**Hand-over after the visit, driverless pallet carrier**

The customer builds warehouse trucks and sells them through dealers. They want a low driverless carrier that drives under a loaded pallet at a station, lifts it and takes it to the next one. Their dealers lose orders where aisles are too tight for a fork truck. Volume is 200 a year.

- **Load:** 1,200 kg on a EUR pallet (1,200 x 800), its centre up to 500 mm over the pallet and 150 mm off the middle.
- **Pallet:** two fork tunnels, 227.5 wide and 100 high, one each side of a 145 mm centre runner.
- **Station:** ledges under the two long edges hold the pallet's underside 450 mm over the floor. The ledges reach down to 425 mm, and their posts stand 950 mm apart. The pallet must come at least 30 mm clear, within 5 s.
- **Travel:** 1.3 m/s or more laden, turning on the spot within 1.7 m. Ramps reach 4%, and worn floors have humps and dips of 8 mm.
- **Duty:** indoors, two shifts, at least 2 h between charges. It charges itself from the sites' 48 V supply.
- **People:** they walk the same aisles, so EN ISO 3691-4 applies.
- **Breakdown:** site staff must be able to set the load down and tow the carrier, even with a flat battery. A dealer's fitter changes a wheel drive or the battery on site with hand tools.
- **Mass:** 320 kg at most, for the dealers' tail lifts.
- **Cost:** EUR 17,000 to build, bought parts included.

Their own shop turns, mills, saws, folds, welds, laser-cuts and powder coats. Regular suppliers do castings, forgings, extrusions, mouldings, formed plastics, printed parts, rubber, springs, gears, bent tube and circuit boards.

The designer's answer:

**Between the ledge and the pallet boards**

The station fixes the heights. With the pallet's underside at 450 mm, the boards over its tunnels lie at 550. Whatever enters the tunnels stands at 534 when lowered, 16 mm under them. A stroke of 60 mm then lifts the pallet 44 mm clear. The body stays below the ledges, with its cover at 413 mm.

Six blocks in two rows do the lifting. They are 112 mm wide and sit 171 mm from the middle, which leaves about 40 mm to the centre runner.

**What an off-centre load does**

The payload weighs 11.8 kN. With its centre 150 mm off in the worst direction, one of four lifting points takes 58% of it, or 7 kN with its share of the lift frame. One of six blocks takes 36%, 4.2 kN.

**Lifting 12 kN around a battery**

Only the blocks and the frame under them rise, the blocks through holes in a fixed cover, so nothing electric rides on the lift. A scissor lift loses: folded to 90 mm with 600 mm arms it stands at 9 degrees and needs 12.2 / tan 9° = 77 kN sideways, in the space the battery wants. Four jacks with a motor each would need four drives and brakes, and electronics to keep them level.

So one motor turns four 25 x 5 ball screws through an 8:1 reducer and two roller chains, 15 to 30 teeth. It needs 12,200 N x 5 mm / (2π x 16 x 0.75) = 0.8 N m; its drive allows it 1.5. At 3,000 rpm the lift moves 15.6 mm/s. A jumped chain would tilt the load, so a four-lobed target on each screw gives a pulse every 1.25 mm.

The blocks stand on two welded beams of S355 plate, 8 x 44 mm rails in pairs. A beam is stressed most over a front jack, 205 mm from the end block's middle: 4,200 N x 205 mm / 5,163 mm³ = 167 MPa, just under half the steel's yield. Four chromed posts take side loads, and their feet and collars are the hard stops.

**Six supports on a worn floor**

Two drive wheels amidships turn the carrier on the spot; castors at the corners steady it. Sprung drive wheels are the simple answer. Climbing needs 870 N, so at a friction of 0.5 their springs must press 1.7 kN at all times, and the empty carrier weighs only 2.8 kN, so its castors would keep 1 kN between them.

Instead, each drive wheel shares a rocker with the front castor on its side, so its grip grows with the load. With a centred payload the two wheels carry 11.8 x 0.65 x 0.36 = 2.8 kN of it, and on that alone the climb asks a friction of 0.31. The crest of a 4% ramp turns the rocker about 1.9 degrees, with the rear springs down under a centred load; a load far back uses the full 2. Its stops stand at +2 and -3.

The rear castors are sprung at 600 N/mm, so a twisted floor does not put the whole tail on one of them. Both rockers swing on one 35 mm axle. At 7.1 kN a side, 50 mm out, it bends to 84 MPa, and to some 135 while a front castor points outward.

**Torque at the wheels**

Laden, the carrier weighs about 14.5 kN. On 4%, with 2% rolling drag, each 196 mm wheel needs 14,500 x 0.06 x 0.098 / 2 = 43 N m. The lift's motor serves here too: 2.4 x 20 x 0.94 = 45 N m, at 150 rpm or 1.5 m/s. One motor for three axes keeps cost and dealers' stock down.

A wheel straight on the reducer's shaft would hang 85 mm out. At 3 kN that is 255 N m, or 280 MPa reversing in the 21 mm spline core. So the wheel has its own hollow axle in two taper roller bearings, and the reducer's splined shaft floats inside it.

**Stopping with a tall load**

The frame tips forward about the rocker axle. Furthest forward and raised, the load's centre is 149 mm behind that axle and 1,040 above it, so the payload alone would tip at 9.81 x 149 / 1,040 = 1.4 m/s². The drives are limited to 80 N m a wheel while the lift is up, which gives 1.1, or 1.3 with rolling drag. Once closed, the spring-applied brakes give about 0.9 with rolling drag, a stop of 1.3 m from full speed on the level, and of about 2.3 m down a 4% ramp.

**Seeing people**

One safety scanner looks forward over 270 degrees, through the gap between nose and body. The frame's front is a V that stays in its blind sector. The tail has only two ultrasonic sensors and a stop button, so tail first and turning on the spot are held to 0.3 m/s. A second scanner would add its cost and need a free gap across the tail too. But the front one can't see a person close beside the tail, whom a corner can press against a rack as the carrier turns. One more in the middle of the tail would still leave a blind spot beside each drive wheel. So each rear corner must get a scanner; their places, gaps and cost have to be worked out. Both wheel encoders also report to the safety controller, which drops contactors and brakes.

**Shapes for 200 a year**

- The frame is laser-cut S355 plate, welded; a cast one would need large patterns and machining.
- The lift has its own 10 mm deck, screwed to twelve lugs. Jack and post seats are milled in one set-up after the ribs are welded on, so the screws stand parallel.
- Nose and skirts are vacuum-formed ABS, 3.5 mm, with 3 degrees of draft and generous radii. An injection mould for a metre-long skirt, at some EUR 100,000, would add 500 to each of the first year's carriers.
- The blocks are sand-cast hollow in A356, since solid ones would eat into the mass limit.
- Covers are folded 2 mm steel. The stop button pods are printed nylon and need no tool.

Motor cores, reducers, brakes, encoders, ball screws, chains, castors, battery, drives and sensors are bought.

**Power and cables**

Rolling laden at 1.5 m/s takes 290 N x 1.5 / 0.75 = 580 W, plus about 100 W for electronics. A 48 V, 40 Ah battery holds 1,920 Wh, so it lasts 2.8 h. Two contacts under the tail of the body charge it at up to 40 A.

The electrics sit on an aluminium plate that passes heat to the deck, under a lid. Cables pass the lift in ducts and cross the deck outside the chains.

**Building it, and opening it on site**

The frame takes its axle, rockers and castors first. The lift module is built and levelled on the bench, then lowered in. Electrics, battery, skirts, tubs, beams and cover follow.

For service each half skirt slides off sideways. Leads fixed to the corner lamps would tie skirts and nose to the frame, so each ends in a plug on the back of its lamp's board, with 150 mm of spare lead to reach it by. For a wheel drive the nose comes off too, and the frame is propped up. Then the sill and the axle's end washer come off, one plug outside the side wall is pulled, and the rocker leaves sideways with its motor. The battery draws out at the tail once the skirts, a guard with four screws, its plug and its own two screws are off.

A key switch opens either the wheel brakes or the lift brake. A 24 V inlet feeds its controller and relays when the battery is flat, and the floor plate has a slot for a towing hook.

**Against the hand-over note**

- Payload 1,200 kg: to be tested by proof load; the sections worked above stay below 170 MPa. A proof load doesn't show how the welds last through two shifts of lifts a day: their fatigue has to be worked out.
- Station and pallet: met as drawn, with 822 mm of width between posts 950 apart, and 12 mm under the ledges. Only about 3 mm of that is left while the castors cross an 8 mm hump there, so the tolerances of frame and cover must be added up against it.
- Lift: met in about 4 s, 44 mm clear at the front and some 38 at the tail, where the springs sink under the load.
- Speed: met, 1.5 m/s. Turning circle: met, about 1.51 m.
- Ramp of 4%: torque met for a short climb, 43 N m of the 80 allowed with the lift up. The 45 that the motors give without a break leave too little over a guessed 2% drag, so their heating on a long ramp has to be worked out; grip to be tested.
- Humps and dips of 8 mm: met one at a time, with about 1.6 of the rocker's 2 degrees. A hump under a drive wheel with a dip under its castor asks for some 2.4, and brings the rocker onto its buffer: missed. The eye in the rocker arm must be widened before release, with room kept for the tyre under the skirt; then to be tested.
- 2 h between charges: estimated at 2.8, to be tested. Two shifts take some four charges a day; whether the battery's cycle life suits that is to be settled with its supplier. Charging from 48 V: missed, for the contacts are there, but the site needs a charger behind them; docking to be tested. That charger must come with the carrier, and raise the site's 48 V to the battery's charging voltage; the tongue that bears its contacts, and its cost, have to be worked out.
- EN ISO 3691-4: missed, since a person close beside the tail isn't seen; to be tested and assessed once the tail has its scanners.
- Lowering and towing by site staff: missed, both at a station and away from one. Once the pallet rests on the ledges, only the lift frame's 400 N is left to sink the blocks the last 16 mm, and 400 N x 5 mm / (2π x 16) = 20 N mm will hardly turn the motor and its reducer. So the lift must get a hand drive within reach of site staff, and lowering at a station is then to be tested. With a flat battery it needs an outside 24 V supply, so each site gets a 24 V, 5 Ah pack for the inlet, with a mains charger that keeps it full. Towing takes 40 W for the wheel brakes, some 16 for controller, relays and sensors, and about 14 for the two tail scanners to come, so its 120 Wh last 1.7 h. Away from a station the lowered pallet still lies on the blocks, its underside at 534 - 100 = 434 mm. So the vehicle computer keeps the lift up while the carrier travels laden, and each site must get a loose stand with ledges like the station's. Its two sides must be joined past the nose, or they could tip inward under the load; its sections and cost have to be worked out.
- Service with hand tools: met by layout; to be tried by a fitter.
- Mass: the pieces add up to some 285 kg; under 320, to be weighed.
- Cost: not costed; suppliers' prices and shop hours must be summed against the EUR 17,000 before release. One motor type, one lift drive, welded plate and formed skirts serve it.

Weak spots I accept: the slow tail-first travel, and a tyre that comes within 5 mm of the skirt at full rocker swing. Still open is the stop of up to 2.3 m that the scanner's field must cover, with the way rolled before the brakes close: the field's length has to be worked out, and the scanner chosen to reach it.

The model that follows has no tail scanners and no hand drive for the lift yet, nor the charger and stand that go with it. I won't release it before the scanners and the hand drive are in and the eyes in the rocker arms are widened; the other two hold up delivery to a site.

design.py (build123d, millimetres) builds the pieces and their assembly, and ends with product, the parts list, where each made piece names the folder of its shop programs. Its other words: bodies: what moves as one, the first standing still; joins: how the copies of a body hold; joints: a tree, each at 0 in the pose drawn; stops: copies that meet at the end of a range; couples: gears, screws, belts and cables; rolls: how it runs on the floor; cables: drawn only; order: each copy with the way it comes from, and how far; show: about six seconds of the product at work; along: threaded on before the wire is fixed; bends: pressed aside as the other moves; carries: the load of its use; yearly: how many are made in a year; spec: the ratings, loads, sizes and flows of such a product; drives: what moves each axis; tools: tool points with their payload; unit: two parts of one bought reducer or screw. Part 1 of 6:

FILE: design.py
"""Low driverless pallet carrier, 1200 kg. The nose points to -y, its left side to +x; the origin lies on the floor between the drive wheels."""

import math
import re
from functools import cache

from build123d import *


# ---------------------------------------------------------------- sizes: all pieces
CLEAR = {3: 3.4, 4: 4.5, 5: 5.5, 6: 6.6, 8: 9, 10: 11}  # clearance holes, ISO 273 medium
LEAD_IN = 0.5  # chamfer on bores, spigots and shaft ends
SHEET, BEND_R = 2, 2  # covers: thickness, inside radius
BEND = SHEET + BEND_R
RELIEF = 2  # a bend ends so far short of a corner
SLIT = 0.4  # gap in a folded corner; it is welded shut and dressed, but drawn open
PRESS, BALL_PRESS = 0.05, 0.01  # interference of bushes and the wheels' bearing cups, and of the motors' bearing rings
WELD_PLAY = 0.3  # round a pin or boss that is welded into a cut hole
SIDES = (1, -1)  # left, right

# ---------------------------------------------------------------- sizes: skirts
SKIRT_WALL, SKIRT_DRAFT, NOSE_EDGE_R, RAMP_R = 3.5, 3, 9, 11
SKIRT_EDGE_R = 15
SKIRT_TRIM = 15  # formed beyond the rim, and trimmed off
SEAM_R, SEAM_LIP = 12, 4  # nose and skirts curl in at the seam
NOSE_FOOT, NOSE_TOP, NOSE_SEAM = 41, 147, -388
NOSE_HALF, NOSE_FRONT, NOSE_BOW, NOSE_CORNER_R = 405, -670, 20, 38
PANEL_FOOT, PANEL_TOP, PANEL_HALF, PANEL_SLANT, PANEL_Y, PANEL_T = 81, 134, 160, 29, -659, 2
STEP_Z, STEP_Y, STEP_SLANT, STEP_DEEP = 90, -450, 35, 5  # the nose's flank steps in to meet the rear skirt
DIMPLE_X, DIMPLE_Y, DIMPLE_D, DIMPLE_DEEP = 329, -440, 18, 6
SCANNER_Y, SCANNER_HOLE = -540, 124
SKIRT_FOOT, SKIRT_DECK, SKIRT_TOP, SKIRT_SEAM = 46, 150, 214, -381
SKIRT_PARTING = 1  # the halves meet at the tail, each so far from the middle
SKIRT_HALF, SKIRT_KNEES, SKIRT_KNEE_R = 403, [(403, -115), (387, 340)], 900
SKIRT_TAIL_HALF, SKIRT_TAIL, SKIRT_TAIL_R = 356, 668, 36
BEAD_OUT, BEAD_Z, BEAD_SLOPE, BEAD_R = 8, 79, 30, 18
SHOULDER_Y, SHOULDER_SLANT, SHOULDER_R = -100, 27, 18
TOE_Y, TOE_HALF, TOE_R, TOE_BLEND = -141, 348, 17, 5  # the shoulder's inner part reaches further forward
SKIRT_INNER, SKIRT_INNER_REAR, SKIRT_INNER_TAIL, LEDGE_Z = 245, 295, 502, 163
DISH_D, DISH_DEEP, DISH_SLOPE = 24, 3, 20  # the rear screw of each half sits in a shallow dish
SKIRT_SCREWS = [(271, -192, SKIRT_DECK), (314, 560, SKIRT_TOP - DISH_DEEP)]
SLEEVE_HOLE, SLEEVE_T = 9.5, 1  # steel sleeves keep the screws from crushing the skirts
TAIL_SCREWS, TAIL_SCREW_HOLE = [(25, 110), (160, 110)], 11  # each half is also screwed to the tail guard
NOSE_SLOT, SKIRT_SLOT = 3, 6  # the nose's holes and the rear hole of each skirt are so much longer, for shrinkage and heat
ROUTER_R = 7  # inside corners of the routed openings
LABEL_Z, LABEL_H, LABEL_Y, LABEL_SLANT, LABEL_T = 143, 52, (-80, 250), (25, 40), 1
# corner lamps: the skirt's corner, the way it faces, foot, height, half widths at foot and top
LAMP_FRONT = ((NOSE_HALF, -651), -45, 82, 39, 82, 63)
LAMP_REAR = ((347, SKIRT_TAIL), 57, 101, 39, 71, 56)
LAMP_R, PANEL_PLAY, LENS_PLAY, LENS_PROUD, LENS_RIM, LENS_WALL, LENS_DRAFT, GLUE = 4, 0.4, 0.2, 1, 5, 2.5, 0.6, 0.15
LAMP_BOARD, LAMP_BOARD_DEEP, LAMP_SCREW_X, LENS_BOSS, LENS_PILOT, LENS_PILOT_L, GATE_TAB = (64, 30), 58, 26, 6, 2.3, 9, 6
BOARD_T, BOARD_HOLE = 1.6, 3.2
LAMP_PLUG = (12, 8, 10)  # on the back of each lamp board, so that nose and skirts come off without their leads

# ---------------------------------------------------------------- sizes: dark body
COVER_HALF, COVER_FRONT, COVER_REAR, COVER_TOP = 321, -608, 660, 413
COVER_FOOT, COVER_FRONT_FOOT, COVER_CHAMFER = 289, 298, 34
WINDOW_HALF, WINDOW_TOP = 40, 366
TAB_Y, TAB_TOP, TAB_FOOT, TAB_ANGLE = (-135, 139), 352, 309, 8  # dished tab over each hatch
POD_FOOT, POD_TOP, POD_WALL, POD_R = 297, 366, 3, 4
POD_FOOT_PLAN = [(246, -602), (303, -631), (350, -584), (320, -517)]
POD_TOP_PLAN = [(271, -604), (281, -604), (319, -566), (319, -541)]
POD_NOTCH_FRONT, POD_NOTCH_SIDE, POD_NOTCH_TOP = (242, 268), (-508, -538), 369  # in the cover, at its foot and its top
POD_SCREWS, POD_BOSS, POD_BOSS_H, INSERT = [(287, -604), (324, -567)], 13, 12, (6, 8)
POD_PLATE_T, POD_PLATE = 5, [(244, -546), (253, -599), (301, -623), (342, -583), (314, -520), (284, -514)]
EAR_FRONT, EAR_REAR, TRIM_T, TRIM_H = (-496, -436), (580, 640), 2, 10  # ears of the tubs bear the ends of the cover
EAR_TOP = COVER_TOP - SHEET - TRIM_T
BUTTON_HOLE, BUTTON_NOTCH, BUTTON_Z = 22.3, (13, 3.2), 335  # IEC 60947-5-1
TUB_HALF, TUB_FRONT, TUB_REAR, TUB_FOOT, TUB_TOP, TUB_CORNER_TOP = 291, -552, 649, 200, 335, 292
TUB_FRONT_TOP, TUB_SLOT = 314, 85
TUB_GAP = (-100, 105)  # service opening behind each hatch
TUB_FLOOR_REAR, TUB_FLOOR_HALF, TUB_FLANGE = -378, 219, 40
TUB_NOTCH_Y, TUB_NOTCH_Z, ROOF_SLOPE = 495, 232, 6  # funnel for the charger's tongue
TUB_SIDE_Y = (TUB_GAP[1] + TUB_NOTCH_Y) / 2
TUB_SCREWS_FRONT, TUB_SCREWS_REAR = [(45, -440), (105, -390)], [(270, 140), (270, 460)]
LIFTING_EYES = [(265, -70), (265, TUB_SIDE_Y)]  # under the top cover; the rear pair also holds the tub
OUTRIGGER_T, OUTRIGGER_W, OUTRIGGER_H, OUTRIGGER_Y, OUTRIGGER_SCREWS = 4, 30, 50, (-547, -171), [(228, -185), (228, -280)]
SPOT_X, SPOT_Z, SPOT_HOLE = 155, 256, 92
SPOT_LAMP_X, SPOT_FOOT_Y, SPOT_FOOT_PITCH, SPOT_TILT = 161, -490, 50, 8
HATCH_Y, HATCH_FOOT, HATCH_LIP, HATCH_LIP_END = (-123, 128), 215, 16, 20
HATCH_SCREWS = [(-113, 296), (118, 296)]
CLINCH_HOLE = 6.4  # for M5
HOUSING_HALF, HOUSING_FRONT, HOUSING_REAR, HOUSING_FOOT, HOUSING_TOP = 43, -605, -525, 191, 297
HOUSING_WINDOW, HOUSING_WINDOW_Z, HOUSING_SIDE_WINDOW = (-28, 20), (199, 224), (-594, -562)
HOUSING_LID_REAR = -546  # welded under the lintel of the tub
SONAR_X, SONAR_SCREWS_Y = 20, (-588, -568)
EYE_X, EYE_Z, EYE_SCREWS = 10, 213, [(-588, 208), (-570, 222)]
SWITCH_X, SWITCH_Z = (195, -200, -140, 0), 270  # isolator, reset button, brake release and stop button at the tail
ISOLATOR_PLATE, ISOLATOR_PITCH, INLET_X, INLET_D, TAIL_SONAR_X, TAIL_SONAR_D = (56, 34), 44, -85, 16, 255, 18
CHARGE_RUN, CHARGE_PITCH, CHARGE_HOLE = 70, 120, 24
BLOCK_W, BLOCK_L, BLOCK_TOP, BLOCK_CHAMFER, BLOCK_EDGE = 112, 201, 534, 14, 4
BLOCK_X, BLOCK_Y, BLOCK_PITCH = 171, 29, 504  # the rows pass in the tunnels of a EUR pallet, EN 13698-1
BLOCK_DRAFT = 1
GROOVE_Y, GROOVE_W, GROOVE_DEEP = 56, 44, 17
BLOCK_WALL, BLOCK_FILLET, BLOCK_BOSS, BLOCK_SCREW_Y, BLOCK_THREAD = 7, 5, 22, 88, 28
BLOCK_GAP = 3  # round the foot of a raised block, in the cover
WIPER_BACK, WIPER_REACH, WIPER_T, WIPER_TOUCH = 6, 12, 1.5, 0.3  # a strip brush under the cover closes that gap

# ---------------------------------------------------------------- sizes: frame
FLOOR_Z, FLOOR_T, FLOOR_HALF, FLOOR_FRONT, FLOOR_KNEE, FLOOR_REAR, FLOOR_TAIL_HALF = 28, 5, 248, -582, 450, 660, 167
FLOOR_TOP = FLOOR_Z + FLOOR_T
PLATE = 8  # side walls, bulkheads, bumper, deck ribs, battery guides, tail arch, tail bar and lift rails
WALL_X, WALL_REAR = 240, 610  # outer face of the side walls
MOTOR_WINDOW_D, MOTOR_WINDOW_Z, NOTCH_R = 120, 97, 30
WALL_TAB = (-80, 110)  # under that window each wall reaches through a slot of the floor plate, which locates it
LEAD_WINDOW, WALL_WINDOW = (0, 97, 44, 136), (-130, -85, 60, 140)  # the gear motor comes out with its gland and leads; the other saves weight
PROW_Y, PROW_HALF, PROW_T, PROW_R, PROW_GAP = -482, 50, 5, 8, 7  # its wings leave the scanner 270 degrees
PROW_END = PROW_Y + WALL_X - PLATE - PROW_HALF  # where the wings meet the inner faces of the side walls
WALL_EAR, WALL_EAR_TOP, WALL_RISE = 8, 135, 506  # under the scan plane each wall runs on round the rocker axle; behind the deck it rises to the tail bar
PROW_HOLE_Z, PROW_HOLE_RUN = 95, 36
DECK_T, DECK_HALF, DECK_KNEE, DECK_LIP = 10, 287, -118, 2
DECK_Z = TUB_FOOT - DECK_T
DECK_WINDOWS = [(76, 142, 0, 120), (48, 140, 454, 486)]  # for cables
DECK_OPENINGS = [(-70, 70, -145, -30), (-70, 70, 150, 265), (140, 215, -120, -20), (-215, -140, -120, -20)]  # save weight under the tray
RIB_RUN, RIB_HALF, RIB_TOP_HALF, RIB_H, RIB_END_H = 385, 195, 140, 66, 54  # a rib beside each pair of jacks keeps them upright, and holds their switches
RECESS, RECESS_PLAY = 2, 0.1  # seats of the jacks and posts, milled in one set-up once the ribs are welded on
LUG, LUG_T, LUG_STOCK, LUG_RUNS, LUG_Y = 30, 18, 2, (75, 170), (-170, 60, 315, 465)  # the deck is screwed to lugs along the prow's wings and the walls
WALL_TOP = DECK_Z - LUG_STOCK
SINK_D = 17.92  # countersink for M8, ISO 10642
BULKHEAD_Y, BULKHEAD_H = 107, 46
BRACKET_W, BRACKET_L, BRACKET_T = 50, 30, 6
BRACKET_Z = SKIRT_DECK - SKIRT_WALL - BRACKET_T
STAY_Y, STAY_T, STAY_FOOT, STAY_X = 200, 6, 110, 377
TAIL_BAR_HALF, TAIL_BAR_W = 330, 50
TAIL_POST_X, TAIL_POST_T, TAIL_POST_FRONT, TAIL_POST_HEAD, TAIL_POST_THREAD = 196, 12, 628, 20, 16  # two posts tie the floor plate to the tail bar
GUARD_T, GUARD_Z, GUARD_FLANGE, GUARD_OFF, GUARD_SCREWS_Z = 3, (60, 160), 20, 9, (78, 142)  # a channel bolted to them guards the battery's plug, so far inside the skirt
GUARD_STANDOFF = 8.7
SILL_X, SILL_H, SILL_Z, SILL_Y, SILL_POST_D, SILL_THREAD = 386, 24, 60, (-160, 200), 18, 18  # a bar behind each skirt's rim keeps it off the tyre
SILL_PAD_Y, SILL_PAD_H = -52, 10
ARCH_Y, ARCH_HALF, ARCH_Z, ARCH_WINDOW_Z = 562, 192, 150, 174  # the battery slides in under it, and its leads pass over it
BAY_PLAY, BAY_GUIDE_W, BAY_FLARE = 1.5, 10, 23  # guides on the floor lead the battery to its pins
BEAM, BEAM_WALL, BEAM_R, BEAM_HALF, BEAM_Y = 30, 2, 4, 338, -610  # a square tube under the nose bears a foot on it
NOSE_RIB_X, NOSE_RIB_T, NOSE_RIB_KNEE, NOSE_RIB_HOLE = 120, 6, -495, (-470, 102)
BEAM_LEDGE, BEAM_LUG_END, BEAM_LUG_FOOT, BEAM_SCREWS = 12, -542, 82, [(-584, 94), (-554, 94)]  # the beam lies on ledges of the ribs, and is bolted to them
KEY_HOLE = 10  # a key reaches the screws of the scanner through the ribs
NOSE_BRACKET_T, NOSE_BRACKET_KNEE, NOSE_BRACKET_END, NOSE_PADS = 12, -520, -425, [(120, BEAM_Y), (280, BEAM_Y)]
BEAM_Z = NOSE_TOP - DIMPLE_DEEP - SKIRT_WALL - BEAM / 2
BUMPER_Z, BUMPER_W, BUMPER_HALF, BUMPER_LEG_X, BUMPER_INSET = 46, 30, 368, 95, 7
STRAP_Y, STRAP_W, STRAP_T, STRAP_TRAIL = -240, 18, 2, 50
CABLE_HOLE, FRONT_CABLE_HOLE, WALL_CABLE_HOLE = 30, (28, -406), (585, 165)
FLOOR_WINDOW, FLOOR_RELIEF = (95, 150, 570), (86, 190, -34, 34)  # under the battery; under each wheel's motor, which dips there
TOW_Y, TOW_RUN, TOW_W = 638, 40, 20  # slot for a towing hook
CORNER_R = 6  # free corners of plates
ANTENNA = (410, 115)

# ---------------------------------------------------------------- sizes: wheels and rockers
WHEEL_D = 196  # the tyre's top clears the skirt's shoulder when the laden rocker presses on its buffer
WHEEL_W, TRACK, HUB_D = 50, 710, 152
AXLE_Z = WHEEL_D / 2
CASTOR_D, CASTOR_H, CASTOR_TRAIL, CASTOR_FRONT, CASTOR_REAR = 80, 105, 45, (250, -470), (262, 545)
CASTOR_PLATE, CASTOR_PLATE_T, CASTOR_HOLES = (108, 86), 5, (88, 62)
REAR_CASTOR_H, LINK_AT, LINK_SWING, LINK_STOP = 115, (-14, 28), 10, (8, 22)  # sprung castors: the link's pivot, its swing (10 mm at the wheel), and its stop pin so far above the pivot
CASTOR_SPRING_D, CASTOR_SPRING_BORE, CASTOR_SPRING_Y, CASTOR_SPRING_Z = 36, 10, (-62, -30), 66
# The frame tips forward about the rocker axle. With the load furthest forward and highest that takes 2.0 m/s2; the brakes give 0.9, and the drives, which limit each wheel to 80 N m while the lift is up, 1.1.
PIVOT_Y, PIVOT_D, ROCKER_SWING = -270, 35, (-3, 2)
ARM_X, ARM_T, ARM_HEAD, ARM_FOOT, ARM_TOP, ARM_FRONT, ARM_R = 270, 15, 62, 56, 134, -372, 12
ARM_WAIST_Y, ARM_WAIST_Z = (-205, -115), 78  # it passes over the front post of the sill, and under the skirt's front screw
STOP_Y, STOP_D, STOP_END, ARM_TAIL = 125, 25, 294, 48  # a pin in an eye at the arm's tail ends the swing both ways
BUFFER_D, BUFFER_L = 35, 28  # its sleeve softens the blow
STOP_EYE = round(BUFFER_D + (STOP_Y - PIVOT_Y) * math.radians(ROCKER_SWING[1] - ROCKER_SWING[0]), 1)
STOP_EYE_Z = round(AXLE_Z - (STOP_Y - PIVOT_Y) * math.radians(sum(ROCKER_SWING) / 2), 1)
PAD_REAR, PAD_NECK = -325, 42
BUSH_D, BUSH_L, BUSH_FLANGE, BUSH_T = 39, 26, 47, 2
BOSS_D, BOSS_L, SHIM_T, END_PLAY = 56, 88, 1, 0.2  # the shim is chosen to give this play
PIVOT_HALF = WALL_X + BOSS_L + 2 * BUSH_T + SHIM_T + END_PLAY
PIVOT_PLAY, PIVOT_THREAD = 0.04, 28
KEEPER, KEEPER_T, KEEPER_DEEP, KEEPER_PITCH, KEEPER_PLAY = (76, 26), 6, 4, 50, 0.4  # after DIN 15058
# wheel end, measured outward from the robot's middle
PILOT_D, PILOT_L, SPIGOT_PLAY = 80, 8, 0.04
CARRIER_FLANGE, CARRIER_FLANGE_T, CARRIER_PCD, CARRIER_END = 124, 10, 104, 348
TAPER_BORE, TAPER_D, TAPER_T, TAPER_CUP, TAPER_LAND = 35, 62, 18, 14, 55  # bearing 32007
TAPER_INNER, TAPER_OUTER = 310, 320  # the backs of the two cups
SEAL_BORE, SEAL_T, SEAL_X = 45, 7, 340
AXLE_START, AXLE_FLANGE_X, AXLE_FLANGE_D, AXLE_FLANGE_T, AXLE_SPIGOT, AXLE_RELIEF = 282, 350, 84, 10, 40, (32.6, 3)
HUB_DISC_T, HUB_RIM, HUB_PCD, HUB_SCREWS = 8, 134, 64, 6
HUB_DISC_X = AXLE_FLANGE_X + AXLE_FLANGE_T
SPLINES, SPLINE_CORE, SPLINE_D, SPLINE_W, SPLINE_PLAY = 6, 21, 25, 5, 0.1  # ISO 14; the play lets the reducer's shaft float in the axle
SPLINE_END, AXLE_BORE = 322, 26

# ---------------------------------------------------------------- sizes: gear motors
REDUCER_D, REDUCER_FLANGE, REDUCER_FLANGE_T, REDUCER_PCD, REDUCER_PILOT_L = 90, 108, 10, 126, 4
WHEEL_REDUCER_L, WHEEL_RATIO, LIFT_REDUCER_L, LIFT_RATIO = 100, 20, 62, 8
OUTPUT_D, OUTPUT_L, OUTPUT_COLLAR, OUTPUT_KEY, OUTPUT_KEY_TOP = 20, 39.5, 10, 6, 12.8  # key DIN 6885
MOTOR_D, MOTOR_L, MOTOR_PCD, MOTOR_SPIGOT, SPIGOT_L, MOTOR_WALL, SHIELD_T, SHAFT_HOLE = 112, 66, 98, 60, 3, 14, 14, 28
STATOR_D, STATOR_BORE, STATOR_Z, STATOR_L, STATOR_RIM, WINDING, BOND = 85, 63, 22, 23, 2.2, 5.5, 0.05
ROTOR_BORE, AIR_GAP, ROTOR_COLLAR, ROTOR_COLLAR_T = 51, 0.6, 55, 3
BALL_BORE, BALL_D, BALL_T, BALL_SHOULDER = 17, 35, 10, 22  # bearing 6003
BALL_PLAY, WAVE_FITTED, WAVE_FREE, WAVE_T = 0.02, 2, 3, 0.4  # the rear bearing floats on a wave spring
SHAFT_D, SHAFT_FRONT, SHAFT_TAIL, ENCODER_BORE, SHAFT_END = 14, -24, 108, 10, 130
KEY_W, KEY_L, KEY_DEEP, KEYS_Z = 5, 16, 3, (-13, 95)  # DIN 6885
GLAND_Z, GLAND_THREAD, GLAND_SEAT_D, GLAND_SEAT_R, GLAND_STUD = 53, 20, 24, 54.5, 8  # the power lead leaves by an angled gland on a spot face
GLAND_TURN, GLAND_ARM, GLAND_DIP = 20, 28, 15  # height of its bend, its arm; on the wheel motors it points so far down, under the stop pin
SCANNER_PLUG, PLUG_THREAD = (12, 17, 18, 29), 8  # angled plugs: thread, diameter, height of the bend, arm
WALL_SOCKET, SOCKET_FLANGE, SOCKET_BACK, SOCKET_PITCH = (320, 79), (104, 44, 12), (64, 34, 14), 92  # one socket in each side wall takes all three leads of a wheel's gear motor
MOTOR_PLUG, MOTOR_PLUG_PITCH = (80, 44, 40), 68
BRAKE_D, BRAKE_L, BRAKE_PCD, BRAKE_PILOT, SHIELD_HOLE = 87, 42, 72, 30, 22
ENCODER_D, ENCODER_L, ENCODER_PCD, ENCODER_HUB, ENCODER_SCREW_Z, ENCODER_PILOT = 42, 18, 52, 16, 3.2, 28
FLAT_R, FLAT_L = 4, 10  # a flat on the shaft's end drives the encoder's disc
LEAD_D, LEAD_L, BRAKE_LEAD_Z, ENCODER_LEAD_Z = 9, 6, 31, 12  # where the leads leave brake and encoder
PHASE_D, PHASE_PITCH, PHASE_R = 3, 3.5, 35  # the stator's three leads rise from its winding, and are crimped to the power lead's cores
BRAKE_Z = MOTOR_L + SHIELD_T
MOTOR_TORQUE, MOTOR_PEAK, MOTOR_RPM, GEAR_EFFICIENCY = 2.4, 6.7, 3000, 0.94
BRAKE_TORQUE = 2.5  # N m: the laden carrier needs 1.7 to stand on 5%

# ---------------------------------------------------------------- sizes: lift
STROKE, LIFT_Y, JACK_RUN, POST_RUN = 60, 60, 330, 245
JACK_FOOT = TUB_FOOT - RECESS
JACKS = [(side * BLOCK_X, LIFT_Y + end * JACK_RUN) for end in (-1, 1) for side in SIDES]
SPROCKETS = [*JACKS, (0, LIFT_Y)]
POSTS = [(side * BLOCK_X, LIFT_Y + end * POST_RUN) for end in (-1, 1) for side in SIDES]
BLOCKS = [(side * BLOCK_X, BLOCK_Y + row * BLOCK_PITCH) for row in (-1, 0, 1) for side in SIDES]
CROSS_Z, CROSS_T, CROSS_HALF, CROSS_BAR, CROSS_END, CROSS_SEAT = 280, 12, 231, 64, 40, 46
RAIL_H, RAIL_GAUGE, RAIL_Y, RAIL_TIP = 44, 96, (-545, 630), 20
RAIL_FOOT_RUN, RAIL_FOOT_W, RAIL_FOOT_PITCH = 286, 30, 52  # each row of blocks is a beam of its own, screwed down from above: it lifts off the electrics
SEAT_T, SEAT_WINDOW = 6, (70, 140)
RAIL_Z = CROSS_Z + CROSS_T
BLOCK_FOOT = RAIL_Z + RAIL_H + SEAT_T
SCREW_D, SCREW_LEAD, SCREW_TOP, JOURNAL, DRIVE_END, JACK_KEY_Z, JACK_SOCKET = 25, 5, 395, 20, 17, -27, 10
NUT_D, NUT_L, NUT_FLANGE, NUT_FLANGE_T, NUT_PCD = 40, 51, 62, 10, 51  # DIN 69051
CUSHION_D, CUSHION_T = 88, 8
NUT_PLATE_T = 5  # a steel plate on the nut's flange backs the whole cushion
NUT_WINDOW, NUT_PLAY, SHOULDER_D, SHOULDER_THREAD = 44, 1, 6, 9.5  # two shoulder screws, ISO 7379, keep it from turning
NUT_Z = CROSS_Z - CUSHION_T - NUT_PLATE_T
TARGET_D, TARGET_ROOT, TARGET_LOBE, TARGET_LOBES, TARGET_T, TARGET_Z = 64, 40, 18, 4, 10, 241  # a star on each ball screw gives its switch a pulse for every 1.25 mm of lift
TARGET_FLAT, TARGET_SCREW, TRACK_Z = 11.5, (5, 8), 250  # its set screw bears on a flat, under the start of the ball track
THRUST_D, THRUST_T, THRUST_LAND = 47, 14, 40  # bearing 7204
JACK_D, JACK_LIP, JACK_FLANGE, JACK_FLANGE_T, JACK_PCD = 60, 4, 92, 8, 76
POST_D, POST_SPIGOT, POST_SPIGOT_L, POST_THREAD, POST_PRESS = 25, 22, 41, 18, 0.04
FOOT_D, FOOT_BORE, FOOT_FLANGE, FOOT_FLANGE_T, FOOT_PCD = 40, 33, 66, 8, 53
GUIDE_D, GUIDE_L, GUIDE_FLANGE, GUIDE_FLANGE_T, GUIDE_PLAY = 32, 20, 39, 3.5, 0.3  # short and free, so that the laden frame can bow
COLLAR_D, COLLAR_T, COLLAR_SCREW = 45, 15, (17.5, 6)
FOOT_H = CROSS_Z - JACK_FOOT
CHAIN_PITCH, CHAIN_ROLLER, CHAIN_INNER, CHAIN_OUTER, CHAIN_PLATE, CHAIN_LINKS = 9.525, 6.35, 5.72, 13.5, 8.2, 146  # ISO 606 06B, as wide as its pins are long
TOOTH_T, DRIVE_TEETH, JACK_TEETH, SPROCKET_Z, SPROCKET_L = 5.3, 15, 30, 160, 22
CHAIN_Z = (SPROCKET_Z + SPROCKET_L - TOOTH_T / 2, SPROCKET_Z + TOOTH_T / 2)  # front, rear
TENSIONER_D, TENSIONER_FLANGE, TENSIONER_GROOVE, TENSIONER_Z = 44, 56, 15, 152
TENSIONER_RUN, TENSIONER_SLOT = 293, (253, 301)  # from the lift motor; the slot takes up 3.8% of the chain's length
CHANNEL_L, CHANNEL_W, CHANNEL_GROOVE, CHANNEL_MOUTH, CHANNEL_DEEP, CHANNEL_PITCH, CHANNEL_AT = 100, 25, 14.5, 19, 12, 70, 0.58  # a grooved guide carries each long span
PIN_D, PIN_HEAD, PIN_HEAD_T, PIN_THREAD, ROLLER_PLAY = 20, 30, 3, 18, 0.3  # the tensioner runs on this pin
MAST_T, MAST_RUN, MAST_TOP, MAST_W, MAST_FOOT_W, MAST_LEG, MAST_PITCH = 3, 398, 390, 36, 84, 37, 60
PROBE_D, PROBE_GAP, PALLET_EYE_RUN, PALLET_EYE_HOLE = 12, 2, 420, 20
PALLET_EYES = [(0, LIFT_Y + end * PALLET_EYE_RUN) for end in (-1, 1)]

# ---------------------------------------------------------------- sizes: electrics
BATTERY_HALF, BATTERY_REAR, BATTERY_H, BATTERY_NOSE, BATTERY_SCREW = 150, 604, 110, (12, 30), (120, 620)
BATTERY_PIN, BATTERY_PINS = 10, [(120, 23)]  # two pointed pins hold its nose in the rear bulkhead, so high over the floor
BATTERY_SOCKET, BATTERY_SOCKET_L, BATTERY_PLUG, BATTERY_PLUG_PITCH = (94, 114), 10, (72, 28, 22), 62  # one plug on its rear face takes all its leads
SCANNER_W, SCANNER_Z, SCANNER_HOOD_Z, SCANNER_TOP = 104, 62, 140, 188
CRADLE_T, CRADLE_L, CRADLE_Y, CRADLE_TOP, CRADLE_SCREW_X, SCANNER_SCREWS_Z = 5, 50, -526, 134, 25, (102, 124)
SCANNER_SOCKET, SCANNER_SOCKET_L = (-568, 88), 12  # one on each flank, ahead of the cradle: the scanner draws out forward
TRAY_T, TRAY_HALF, TRAY_Y, TRAY_WINDOW, PILLARS = 8, 243, (-148, 268), (144, -4, 124), [(234, -130), (234, 250)]
TRAY_PILLARS = [(54, y) for _, y in PILLARS]  # the inner ones stand in the tray alone
TRAY_TOP = TUB_FOOT + TRAY_T
PILLAR_H, PILLAR_STUD, LID_HALF, LID_RUN, LID_LIP, LID_WINDOW, LID_PARTING = 75, 16, 256, 202, 10, (100, 70), 0.5  # the lid sheds water, and keeps the cables from the lift
LID_Z = TRAY_TOP + PILLAR_H
# units on the tray: length over the ears, width, height, and their places as x, y, turn
SERVO_DRIVE, SERVO_DRIVES = (134, 84, 26), [(109, -78, 90), (-109, -78, 90), (0, -78, 90)]
DRIVE_POWER, POWER_PLUG = (18, 22, 20), 4  # the angled plug of the motor's lead, on a drive's rear corner
CONVERTER, CONVERTERS = (134, 84, 32), [(130, 195, 0)]
COMPUTER, COMPUTERS = (150, 110, 30), [(-150, 195, 0)]
SAFETY, SAFETIES = (130, 90, 32), [(-195, 62, 90)]
RELAY, RELAYS = (100, 70, 30), [(-198, -62, 90)]
CONTACTOR, CONTACTORS = (84, 54, 36), [(199, -75, 0), (199, -10, 0)]
FUSE, FUSES = (104, 34, 30), [(170, 80, 90)]
BRANCH, BRANCHES = (104, 40, 30), [(216, 80, 90)]
RESISTOR, RESISTORS = (104, 28, 26), [(0, 142, 0)]
SOUNDER, SOUNDERS = (64, 40, 26), [(221, 170, 90)]
EAR, EAR_T = 12, 4
IO_PLUGS = [(x, y) for y in (-26, 26) for x in (-36, -12, 12, 36)]  # supply, control, spot lamp, sounder, four corner lamps
IO_BOARD, IO_BOARD_AT, IO_BOARD_HOLES, STANDOFF_H = (110, 80), (-5, 200), (100, 70), 10
STANDOFF_STUD = 6
SPOT_SCREWS = [(SPOT_LAMP_X + side * SPOT_FOOT_PITCH / 2, SPOT_FOOT_Y) for side in SIDES]
PLUG_H = 7
DUCT_W, DUCT_L, DUCT_WALL, DUCT_X, DUCT_RUN, LINER = 40, 150, 2, 85, 315, 1.5
SMALL_DUCT_W, BEAM_DUCT_X, WALL_DUCT_Y = 16, 235, 270
CONTACTS_L, ISOLATOR_L, PROBE_TAIL, CHAIN_SWITCH_L, TAIL_SONAR_L, INLET_L, SPOT_L = 40, 48, 19, 16, 45, 19, 46  # how far bought parts stand out where their cables leave


# ================================================================ helpers
UP = (Align.CENTER, Align.CENTER, Align.MIN)


def tan(angle):
    return math.tan(math.radians(angle))


def polar(r, angle):
    return r * math.cos(math.radians(angle)), r * math.sin(math.radians(angle))


def circle_of(d, count, start=0):
    return [polar(d / 2, start + 360 * k / count) for k in range(count)]


def both(points):
    """The points, and their twins on the right side."""
    return [(side * x, *rest) for side in SIDES for x, *rest in points]


def mirrored(half):
    """A whole outline from its left half."""
    return [*half, *[(-x, y) for x, y in reversed(half) if x]]


def shape(points, r=0):
    """A sketch of the polygon, its corners rounded by r."""
    with BuildSketch() as sketch:
        with BuildLine():
            Polyline(*points, close=True)
        make_face()
        if r:
            fillet(sketch.vertices(), r)
    face = sketch.sketch.face()
    return Sketch([face if face.normal_at().Z > 0 else -face])


def span(x0, x1, y0, y1, r=0):
    return shape([(x0, y0), (x1, y0), (x1, y1), (x0, y1)], r)


def discs(points, d):
    return Sketch([Pos(*point) * Face(Wire.make_circle(d / 2)) for point in points])


def slots(points, run, d, turn=0):
    with BuildSketch() as sketch:
        with Locations(*points):
            SlotCenterToCenter(run, d, turn)
    return sketch.sketch


def level(z):
    return Plane.XY.offset(z)


def flank(x):
    """Sketch plane with y across and z up."""
    return Plane.YZ.offset(x)


def facing(y):
    """Sketch plane with x across and z up; its normal points forward."""
    return Plane.XZ.offset(-y)


def place(origin, z_dir, x_dir):
    return Location(Plane(origin, x_dir=x_dir, z_dir=z_dir))


def bend(start, end, out, inward, angle=90, t=SHEET, r=BEND_R):
    """The bend of a sheet. Its inner face leaves the line from start to end along out, and turns toward inward."""
    start, end, out, inward = (Vector(v) for v in (start, end, out, inward))
    cut = Face(Wire.make_polygon([start, end, end - inward * t, start - inward * t]))
    return Solid.revolve(cut, angle, Axis(start + inward * r, out.cross(inward)))


def turned(*corners):
    """The half section of a round piece about z, from corners (diameter, z) or (diameter, z, chamfer)."""
    points, spots = [], [Vector(c[0] / 2, c[1]) for c in corners]
    for k, corner in enumerate(corners):
        ways = [(spots[(k + step) % len(spots)] - spots[k]).normalized() for step in (-1, 1)]
        points += [spots[k] + way * corner[2] for way in ways] if len(corner) > 2 else [spots[k]]
    return Plane.XZ * shape(points)


def ring(bore, d, z0, z1, edge=0):
    """The half section of a plain ring."""
    edge = (edge,) if edge else ()
    return turned((bore, z0), (d, z0, *edge), (d, z1, *edge), (bore, z1))


def edges_where(part, test):
    return [edge for edge in part.edges() if test(edge.bounding_box())]


def keyway(top, width):
    """A keyway in a bore, toward +x."""
    return span(0, top, -width / 2, width / 2)


# ================================================================ skirts and lamps
def panel_plane():
    return Plane((0, PANEL_Y, PANEL_FOOT), x_dir=(1, 0, 0), z_dir=(0, -1, tan(SKIRT_DRAFT)))


def panel_outline(height, r):
    return shape(mirrored([(PANEL_HALF, 0), (PANEL_HALF + height * tan(PANEL_SLANT), height)]), r)


@cache
def nose_body(inset):
    """The nose as a solid, inset by so much all round: 0 is its outside, the wall's thickness its forming tool."""
    foot, top, ramp = NOSE_FOOT - SKIRT_TRIM, NOSE_TOP - inset, inset * tan(22.5)
    grow = SKIRT_TRIM * tan(SKIRT_DRAFT) - inset
    x, y, rear = NOSE_HALF, NOSE_FRONT, NOSE_SEAM + SEAM_LIP + (NOSE_TOP - NOSE_FOOT) * tan(SKIRT_DRAFT)
    with BuildPart() as body:
        with BuildSketch(level(foot)) as plan:
            with BuildLine():
                ThreePointArc((-x, y + NOSE_BOW), (0, y), (x, y + NOSE_BOW))
                Polyline((x, y + NOSE_BOW), (x, rear), (-x, rear), (-x, y + NOSE_BOW))
            make_face()
            fillet(plan.vertices().group_by(Axis.Y)[0], NOSE_CORNER_R)
            offset(amount=grow, kind=Kind.INTERSECTION)
        extrude(amount=top - foot, taper=SKIRT_DRAFT)
        blank = body.part.shell()
        with BuildSketch(panel_plane().offset(-inset)):  # recess of the nose panel
            add(panel_outline(2 * (NOSE_TOP - PANEL_FOOT), LAMP_R))
            offset(amount=PANEL_PLAY + ramp)
        extrude(amount=NOSE_BOW, taper=-45, mode=Mode.SUBTRACT)
        for side in SIDES:  # step in each flank
            depth = NOSE_HALF - (STEP_Z - NOSE_FOOT) * tan(SKIRT_DRAFT) - STEP_DEEP - inset
            wall = Plane((side * depth, STEP_Y, STEP_Z), x_dir=(0, side, 0), z_dir=(side, 0, tan(SKIRT_DRAFT)))
            with BuildSketch(wall):
                add(shape([(0, 0), (side * NOSE_TOP, 0), (side * NOSE_TOP, NOSE_TOP), (-side * NOSE_TOP * tan(STEP_SLANT), NOSE_TOP)], SEAM_R))
                offset(amount=PANEL_PLAY + ramp)
            extrude(amount=2 * STEP_DEEP, taper=-45, mode=Mode.SUBTRACT)
        fillet([edge for edge in body.edges() if blank.distance_to(edge @ 0.5) < 0.01 and min(plain.distance_to(edge @ 0.5) for plain in blank.edges()) > 0.01 and foot < (edge @ 0.5).Z < top - 0.01 and (edge @ 0.5).Y < NOSE_SEAM], RAMP_R - inset)
        fillet(edges_where(body, lambda box: box.min.Z > top - 0.01), NOSE_EDGE_R - inset)
        with Locations(*both([(DIMPLE_X, DIMPLE_Y, top - DIMPLE_DEEP)])):  # dimples for the screws
            Cone(DIMPLE_D / 2 + ramp, DIMPLE_D / 2 + ramp + 2 * DIMPLE_DEEP, 2 * DIMPLE_DEEP, align=UP, mode=Mode.SUBTRACT)
        fillet(edges_where(body, lambda box: box.min.Z > top - 0.01 and DIMPLE_D < box.size.X < 3 * DIMPLE_D and abs(box.center().Y - DIMPLE_Y) < 1 and abs(abs(box.center().X) - DIMPLE_X) < 1), RAMP_R - inset)
    return body.part


def skirt_plan(grow):
    """The rear skirt from above, widest ahead of the wheels."""
    front = SKIRT_SEAM - SEAM_LIP - (SKIRT_DECK - SKIRT_FOOT) * tan(SKIRT_DRAFT)
    with BuildSketch() as plan:
        add(shape(mirrored([(SKIRT_HALF, front), *SKIRT_KNEES, (SKIRT_TAIL_HALF, SKIRT_TAIL)])))
        fillet(plan.vertices().filter_by_position(Axis.Y, SKIRT_KNEES[0][1], SKIRT_KNEES[-1][1]), SKIRT_KNEE_R)
        fillet(plan.vertices().group_by(Axis.Y)[-1], SKIRT_TAIL_R)
        fillet(plan.vertices().group_by(Axis.Y)[0], 2 * SEAM_R)
        offset(amount=grow)
    return plan.sketch


@cache
def skirt_body(inset):
    """Both halves of the rear skirt as one solid, inset by so much all round."""
    foot, deck, top = SKIRT_FOOT - SKIRT_TRIM, SKIRT_DECK - inset, SKIRT_TOP - inset
    grow = SKIRT_TRIM * tan(SKIRT_DRAFT) - inset
    rise_y = SHOULDER_Y + inset * tan(45 - SHOULDER_SLANT / 2)
    crest_y = rise_y + (top - deck) * tan(SHOULDER_SLANT)
    with BuildPart() as toe:
        with BuildSketch(level(deck - TOE_R)):
            add(span(-TOE_HALF + inset, TOE_HALF - inset, TOE_Y + inset, 0, TOE_R + SKIRT_WALL - inset))
        extrude(amount=top - deck + TOE_R, taper=SKIRT_DRAFT)
        fillet(toe.edges().group_by(Axis.Z)[-1], SKIRT_EDGE_R - inset)
    with BuildPart() as bead:
        extrude(level(foot) * skirt_plan(grow + BEAD_OUT), BEAD_Z - foot - inset * tan(BEAD_SLOPE / 2), taper=SKIRT_DRAFT)
        extrude(bead.faces().sort_by(Axis.Z)[-1], (BEAD_OUT + SKIRT_WALL) / tan(BEAD_SLOPE), taper=BEAD_SLOPE)
        fillet(edges_where(bead, lambda box: box.size.Z < 0.01 and abs(box.min.Z - BEAD_Z) < SKIRT_WALL), BEAD_R - inset)
    with BuildPart() as body:
        extrude(level(foot) * skirt_plan(grow), SKIRT_TOP, taper=SKIRT_DRAFT)
        with BuildSketch(Plane.YZ) as side:  # low deck, slanted rise, shoulder
            add(shape([(-SKIRT_TAIL, 0), (2 * SKIRT_TAIL, 0), (2 * SKIRT_TAIL, top), (crest_y, top), (rise_y, deck), (-SKIRT_TAIL, deck)]))
            fillet([v for v in side.vertices() if abs(v.X - rise_y) < 0.01], SHOULDER_R - SKIRT_WALL + inset)
            fillet([v for v in side.vertices() if abs(v.X - crest_y) < 0.01], SHOULDER_R - inset)
        extrude(amount=2 * SKIRT_HALF, both=True, mode=Mode.INTERSECT)
        fillet(edges_where(body, lambda box: box.min.Z > deck - 0.01 and not (box.size.X > SKIRT_HALF and SKIRT_SEAM < box.min.Y < 0)), SKIRT_EDGE_R - inset)
        add(toe.part)
        fillet(body.edges(Select.NEW), TOE_BLEND + inset)
        add(bead.part)
        r = DISH_D / 2 + inset * tan(DISH_SLOPE / 2)
        with Locations(*both([(*SKIRT_SCREWS[1][:2], top - DISH_DEEP)])):
            Cone(r, r + 2 * DISH_DEEP / tan(DISH_SLOPE), 2 * DISH_DEEP, align=UP, mode=Mode.SUBTRACT)
        fillet(body.edges(Select.LAST).filter_by(GeomType.CIRCLE).group_by(Axis.Z)[-1], RAMP_R - inset)
    return body.part


def lamp_plane(lamp):
    """Upright on the left corner, at the lamp's foot; its normal points outward."""
    corner, way, foot = lamp[:3]
    return Plane((*corner, foot), x_dir=(*polar(1, way + 90), 0), z_dir=(*polar(1, way), 0))


def lamp_outline(lamp, grow=0):
    height, at_foot, at_top = lamp[3:]
    with BuildSketch() as outline:
        add(shape(mirrored([(at_foot, 0), (at_top, height)])))
        if grow:
            offset(amount=grow, kind=Kind.INTERSECTION)
        fillet(outline.vertices(), max(LAMP_R + grow, LENS_WALL / 2))
    return outline.sketch


def lamp_prism(lamp, grow=0, draft=0):
    """The window's outline drawn through the corner; with draft it narrows outward."""
    depth = 2 * LAMP_BOARD_DEEP
    with BuildPart() as prism:
        extrude(lamp_plane(lamp) * lamp_outline(lamp, grow - depth * tan(draft)), depth, dir=-lamp_plane(lamp).z_dir, taper=-draft)
    return prism.part


def lamp_board_plane(lamp):
    plane = lamp_plane(lamp)
    return Plane(plane.from_local_coords((0, lamp[3] / 2, -LAMP_BOARD_DEEP)), x_dir=plane.x_dir, z_dir=plane.z_dir)


def prow_x(y, gap=0):
    """Half the width of the frame's V-shaped prow at y, with a gap outside it."""
    return PROW_HALF + (y - PROW_Y) + gap * math.sqrt(2)


def nose_opening():
    rear = NOSE_SEAM + SKIRT_TRIM
    with BuildSketch() as opening:
        add(shape(mirrored([(prow_x(PROW_Y - PROW_GAP, PROW_GAP), PROW_Y - PROW_GAP), (prow_x(rear, PROW_GAP), rear)]), ROUTER_R))
        add(discs([(0, SCANNER_Y)], SCANNER_HOLE))
        add(span(-SCANNER_HOLE / 2, SCANNER_HOLE / 2, SCANNER_Y, PROW_Y + PROW_HALF / 2))
    return opening.sketch


def deck_opening():
    front, knee = SKIRT_SEAM - SKIRT_TRIM, PROW_Y + SKIRT_INNER - prow_x(PROW_Y, PROW_GAP)
    return shape(mirrored([(prow_x(front, PROW_GAP), front), (SKIRT_INNER, knee), (SKIRT_INNER, TOE_Y + 2 * ROUTER_R)]), ROUTER_R)


def shoulder_opening():
    return span(-SKIRT_INNER_REAR, SKIRT_INNER_REAR, TOE_Y - SKIRT_TRIM, SKIRT_INNER_TAIL, ROUTER_R)


def nose_slots():
    return slots(both([(DIMPLE_X, DIMPLE_Y)]), NOSE_SLOT, SLEEVE_HOLE)


def skirt_slot(side=1):
    x, y, _ = SKIRT_SCREWS[1]
    return slots([(side * x, y)], SKIRT_SLOT, SLEEVE_HOLE, 90)


def tail_plane(inward=0):
    """On the skirt's tail, or so far inside it; its x is the robot's, its y runs down, and its normal points back."""
    return Plane((0, SKIRT_TAIL + SKIRT_FOOT * tan(SKIRT_DRAFT), 0), x_dir=(1, 0, 0), z_dir=(0, 1, tan(SKIRT_DRAFT))).offset(-inward)


def on_tail(points):
    """Points (x, height) on that plane."""
    return [(x, -z) for x, z in points]


def make_nose():
    with BuildPart() as nose:
        add(nose_body(0))
        add(nose_body(SKIRT_WALL), mode=Mode.SUBTRACT)
        split(bisect_by=level(NOSE_FOOT))
        split(bisect_by=facing(NOSE_SEAM))
        extrude(level(NOSE_FOOT) * nose_opening(), NOSE_TOP, mode=Mode.SUBTRACT)
        extrude(level(NOSE_FOOT) * nose_slots(), NOSE_TOP, mode=Mode.SUBTRACT)
        add([lamp_prism(LAMP_FRONT), lamp_prism(LAMP_FRONT).mirror(Plane.YZ)], mode=Mode.SUBTRACT)
    return nose.part


@cache
def make_skirt_left():
    """Slides off sideways, and lays the wheel, the rocker and the battery open."""
    with BuildPart() as skirt:
        add(skirt_body(0))
        add(skirt_body(SKIRT_WALL), mode=Mode.SUBTRACT)
        split(bisect_by=level(SKIRT_FOOT))
        split(bisect_by=facing(SKIRT_SEAM), keep=Keep.BOTTOM)
        extrude(level(SKIRT_FOOT) * deck_opening(), SKIRT_TOP, mode=Mode.SUBTRACT)
        extrude(level(LEDGE_Z) * shoulder_opening(), SKIRT_TOP, mode=Mode.SUBTRACT)
        split(bisect_by=flank(SKIRT_PARTING))
        extrude(level(SKIRT_FOOT) * (discs([SKIRT_SCREWS[0][:2]], SLEEVE_HOLE) + skirt_slot()), SKIRT_TOP, mode=Mode.SUBTRACT)
        extrude(tail_plane(-1) * discs(on_tail(TAIL_SCREWS), TAIL_SCREW_HOLE), -2 * SKIRT_WALL, mode=Mode.SUBTRACT)
        add(lamp_prism(LAMP_REAR), mode=Mode.SUBTRACT)
    return skirt.part


def make_skirt_right():
    return mirror(make_skirt_left(), Plane.YZ)


def make_nose_panel():
    with BuildPart() as panel:
        extrude(panel_outline(PANEL_TOP - PANEL_FOOT, LAMP_R), PANEL_T)
    return panel.part


def label_place(side):
    """On the flat stretch of the skirt's flank, between its two knees."""
    (x0, y0), (x1, y1) = SKIRT_KNEES
    along = Vector(side * (x1 - x0), y1 - y0).normalized()
    out = Vector(along.Y * side, -along.X * side)
    origin = Vector(side * x0, y0, LABEL_Z) + along * -y0 - out * ((LABEL_Z - SKIRT_FOOT) * tan(SKIRT_DRAFT))
    normal = (out + Vector(0, 0, tan(SKIRT_DRAFT))).normalized()
    return Location(Plane(origin + normal * (LABEL_T * (side < 0)), x_dir=along, z_dir=normal * side))


def make_side_panel():
    (front, rear), (front_slant, rear_slant) = LABEL_Y, LABEL_SLANT
    with BuildPart() as panel:
        with BuildSketch() as outline:
            add(shape([(front, 0), (rear, 0), (rear + LABEL_H * tan(rear_slant), LABEL_H), (front + LABEL_H * tan(front_slant), LABEL_H)]))
            fillet(outline.vertices().group_by(Axis.Y)[0].sort_by(Axis.X)[-1], LABEL_H / 2)
        extrude(amount=LABEL_T)
    return panel.part


def lens(lamp, body):
    """A corner lens: its face fills the window, its rim is bonded behind the wall, and two bosses carry the lamp board."""
    board, screws = lamp_board_plane(lamp), both([(LAMP_SCREW_X, 0)])
    with BuildPart() as rim:
        add(lamp_prism(lamp, LENS_RIM, LENS_DRAFT))
        extrude(lamp_plane(lamp) * span(-GATE_TAB / 2, GATE_TAB / 2, -GATE_TAB, 0), -LAMP_BOARD_DEEP)  # the runner is cut off here
        add(body(SKIRT_WALL + GLUE), mode=Mode.INTERSECT)
    with BuildPart() as part:
        add(lamp_prism(lamp, -LENS_PLAY, LENS_DRAFT))
        add(body(-LENS_PROUD), mode=Mode.INTERSECT)
        add(rim.part)
        with BuildPart(mode=Mode.SUBTRACT):
            add(lamp_prism(lamp, -LENS_PLAY - LENS_WALL, LENS_DRAFT))
            add(body(LENS_WALL - LENS_PROUD), mode=Mode.INTERSECT)
            add(body(SKIRT_WALL + LENS_WALL))
            with Locations(board), Locations(*screws):
                Cone(LENS_BOSS / 2, LENS_BOSS / 2 + LAMP_BOARD_DEEP * tan(LENS_DRAFT), LAMP_BOARD_DEEP, align=UP, mode=Mode.SUBTRACT)
        extrude(board * discs(screws, LENS_PILOT), LENS_PILOT_L, mode=Mode.SUBTRACT)
    return part.part


@cache
def make_front_lens_left():
    return lens(LAMP_FRONT, nose_body)


def make_front_lens_right():
    return mirror(make_front_lens_left(), Plane.YZ)


@cache
def make_rear_lens_left():
    return lens(LAMP_REAR, skirt_body)


def make_rear_lens_right():
    return mirror(make_rear_lens_left(), Plane.YZ)


def board(size, holes):
    with BuildPart() as part:
        with BuildSketch():
            Rectangle(*size)
            add(discs(holes, BOARD_HOLE), mode=Mode.SUBTRACT)
        extrude(amount=BOARD_T)
    return part.part


def make_lamp_board():
    return board(LAMP_BOARD, both([(LAMP_SCREW_X, 0)]))


# ================================================================ dark body
def block_outline(grow=0):
    x, y, corner = BLOCK_W / 2 + grow, BLOCK_L / 2 + grow, BLOCK_CHAMFER + grow * (2 - math.sqrt(2))
    return shape(mirrored([(x - corner, -y), (x, corner - y), (x, y - corner), (x - corner, y)]), BLOCK_FILLET)

def groove(drop=0):
    """The V across a block's top."""
    height = BLOCK_TOP - BLOCK_FOOT
    root = height - GROOVE_DEEP - drop * math.hypot(1, 2 * GROOVE_DEEP / GROOVE_W)
    with BuildSketch(Plane.YZ) as section:
        add(shape([(GROOVE_Y, root), (GROOVE_Y + GROOVE_W, root + 2 * GROOVE_DEEP), (GROOVE_Y - GROOVE_W, root + 2 * GROOVE_DEEP)]))
        fillet(section.vertices().sort_by(Axis.Y)[0], BLOCK_FILLET + drop)
    return section.sketch


def block_hollow(stock=0):
    """The room inside a load block. A boss on each end wall takes a screw."""
    roof = BLOCK_TOP - BLOCK_FOOT - BLOCK_WALL
    with BuildPart() as hollow:
        extrude(level(roof) * block_outline(-BLOCK_WALL), -roof - stock, taper=-BLOCK_DRAFT)
        extrude(groove(BLOCK_WALL), BLOCK_W, both=True, mode=Mode.SUBTRACT)
        fillet(edges_where(hollow, lambda box: box.min.Z > roof - 2 * GROOVE_DEEP and box.size.X < BLOCK_W / 2 or box.min.Z > roof - 0.01), BLOCK_FILLET - 1)
        for side in SIDES:
            with BuildPart(mode=Mode.SUBTRACT) as boss:
                with BuildSketch(level(-stock)), Locations((0, side * (BLOCK_SCREW_Y + BLOCK_BOSS / 2))):
                    SlotCenterToCenter(BLOCK_BOSS, BLOCK_BOSS, 90)
                extrude(amount=BLOCK_THREAD + BLOCK_BOSS / 2 + stock)
                fillet(boss.edges().group_by(Axis.Z)[-1], BLOCK_BOSS / 3)
        fillet(edges_where(hollow, lambda box: box.size.X < BLOCK_BOSS + 1 and box.size.Y < 1 and abs(box.center().X) < BLOCK_BOSS and 1 < box.max.Z < 2 * BLOCK_THREAD and abs(box.min.Y) > BLOCK_SCREW_Y + 1), BLOCK_FILLET / 2)
    return hollow.part


def block_body(stock=0):
    """The outside of a load block, with stock to mill at its foot."""
    height = BLOCK_TOP - BLOCK_FOOT
    with BuildPart() as block:
        extrude(level(height) * block_outline(), -height - stock, taper=-BLOCK_DRAFT)
        chamfer(block.edges().group_by(Axis.Z)[-1], BLOCK_EDGE)
        extrude(groove(), BLOCK_W, both=True, mode=Mode.SUBTRACT)
    return block.part


def make_load_block():
    with BuildPart() as block:
        add(block_body())
        add(block_hollow(), mode=Mode.SUBTRACT)
        extrude(discs([(0, side * BLOCK_SCREW_Y) for side in SIDES], 10), BLOCK_THREAD, mode=Mode.SUBTRACT)
    return block.part
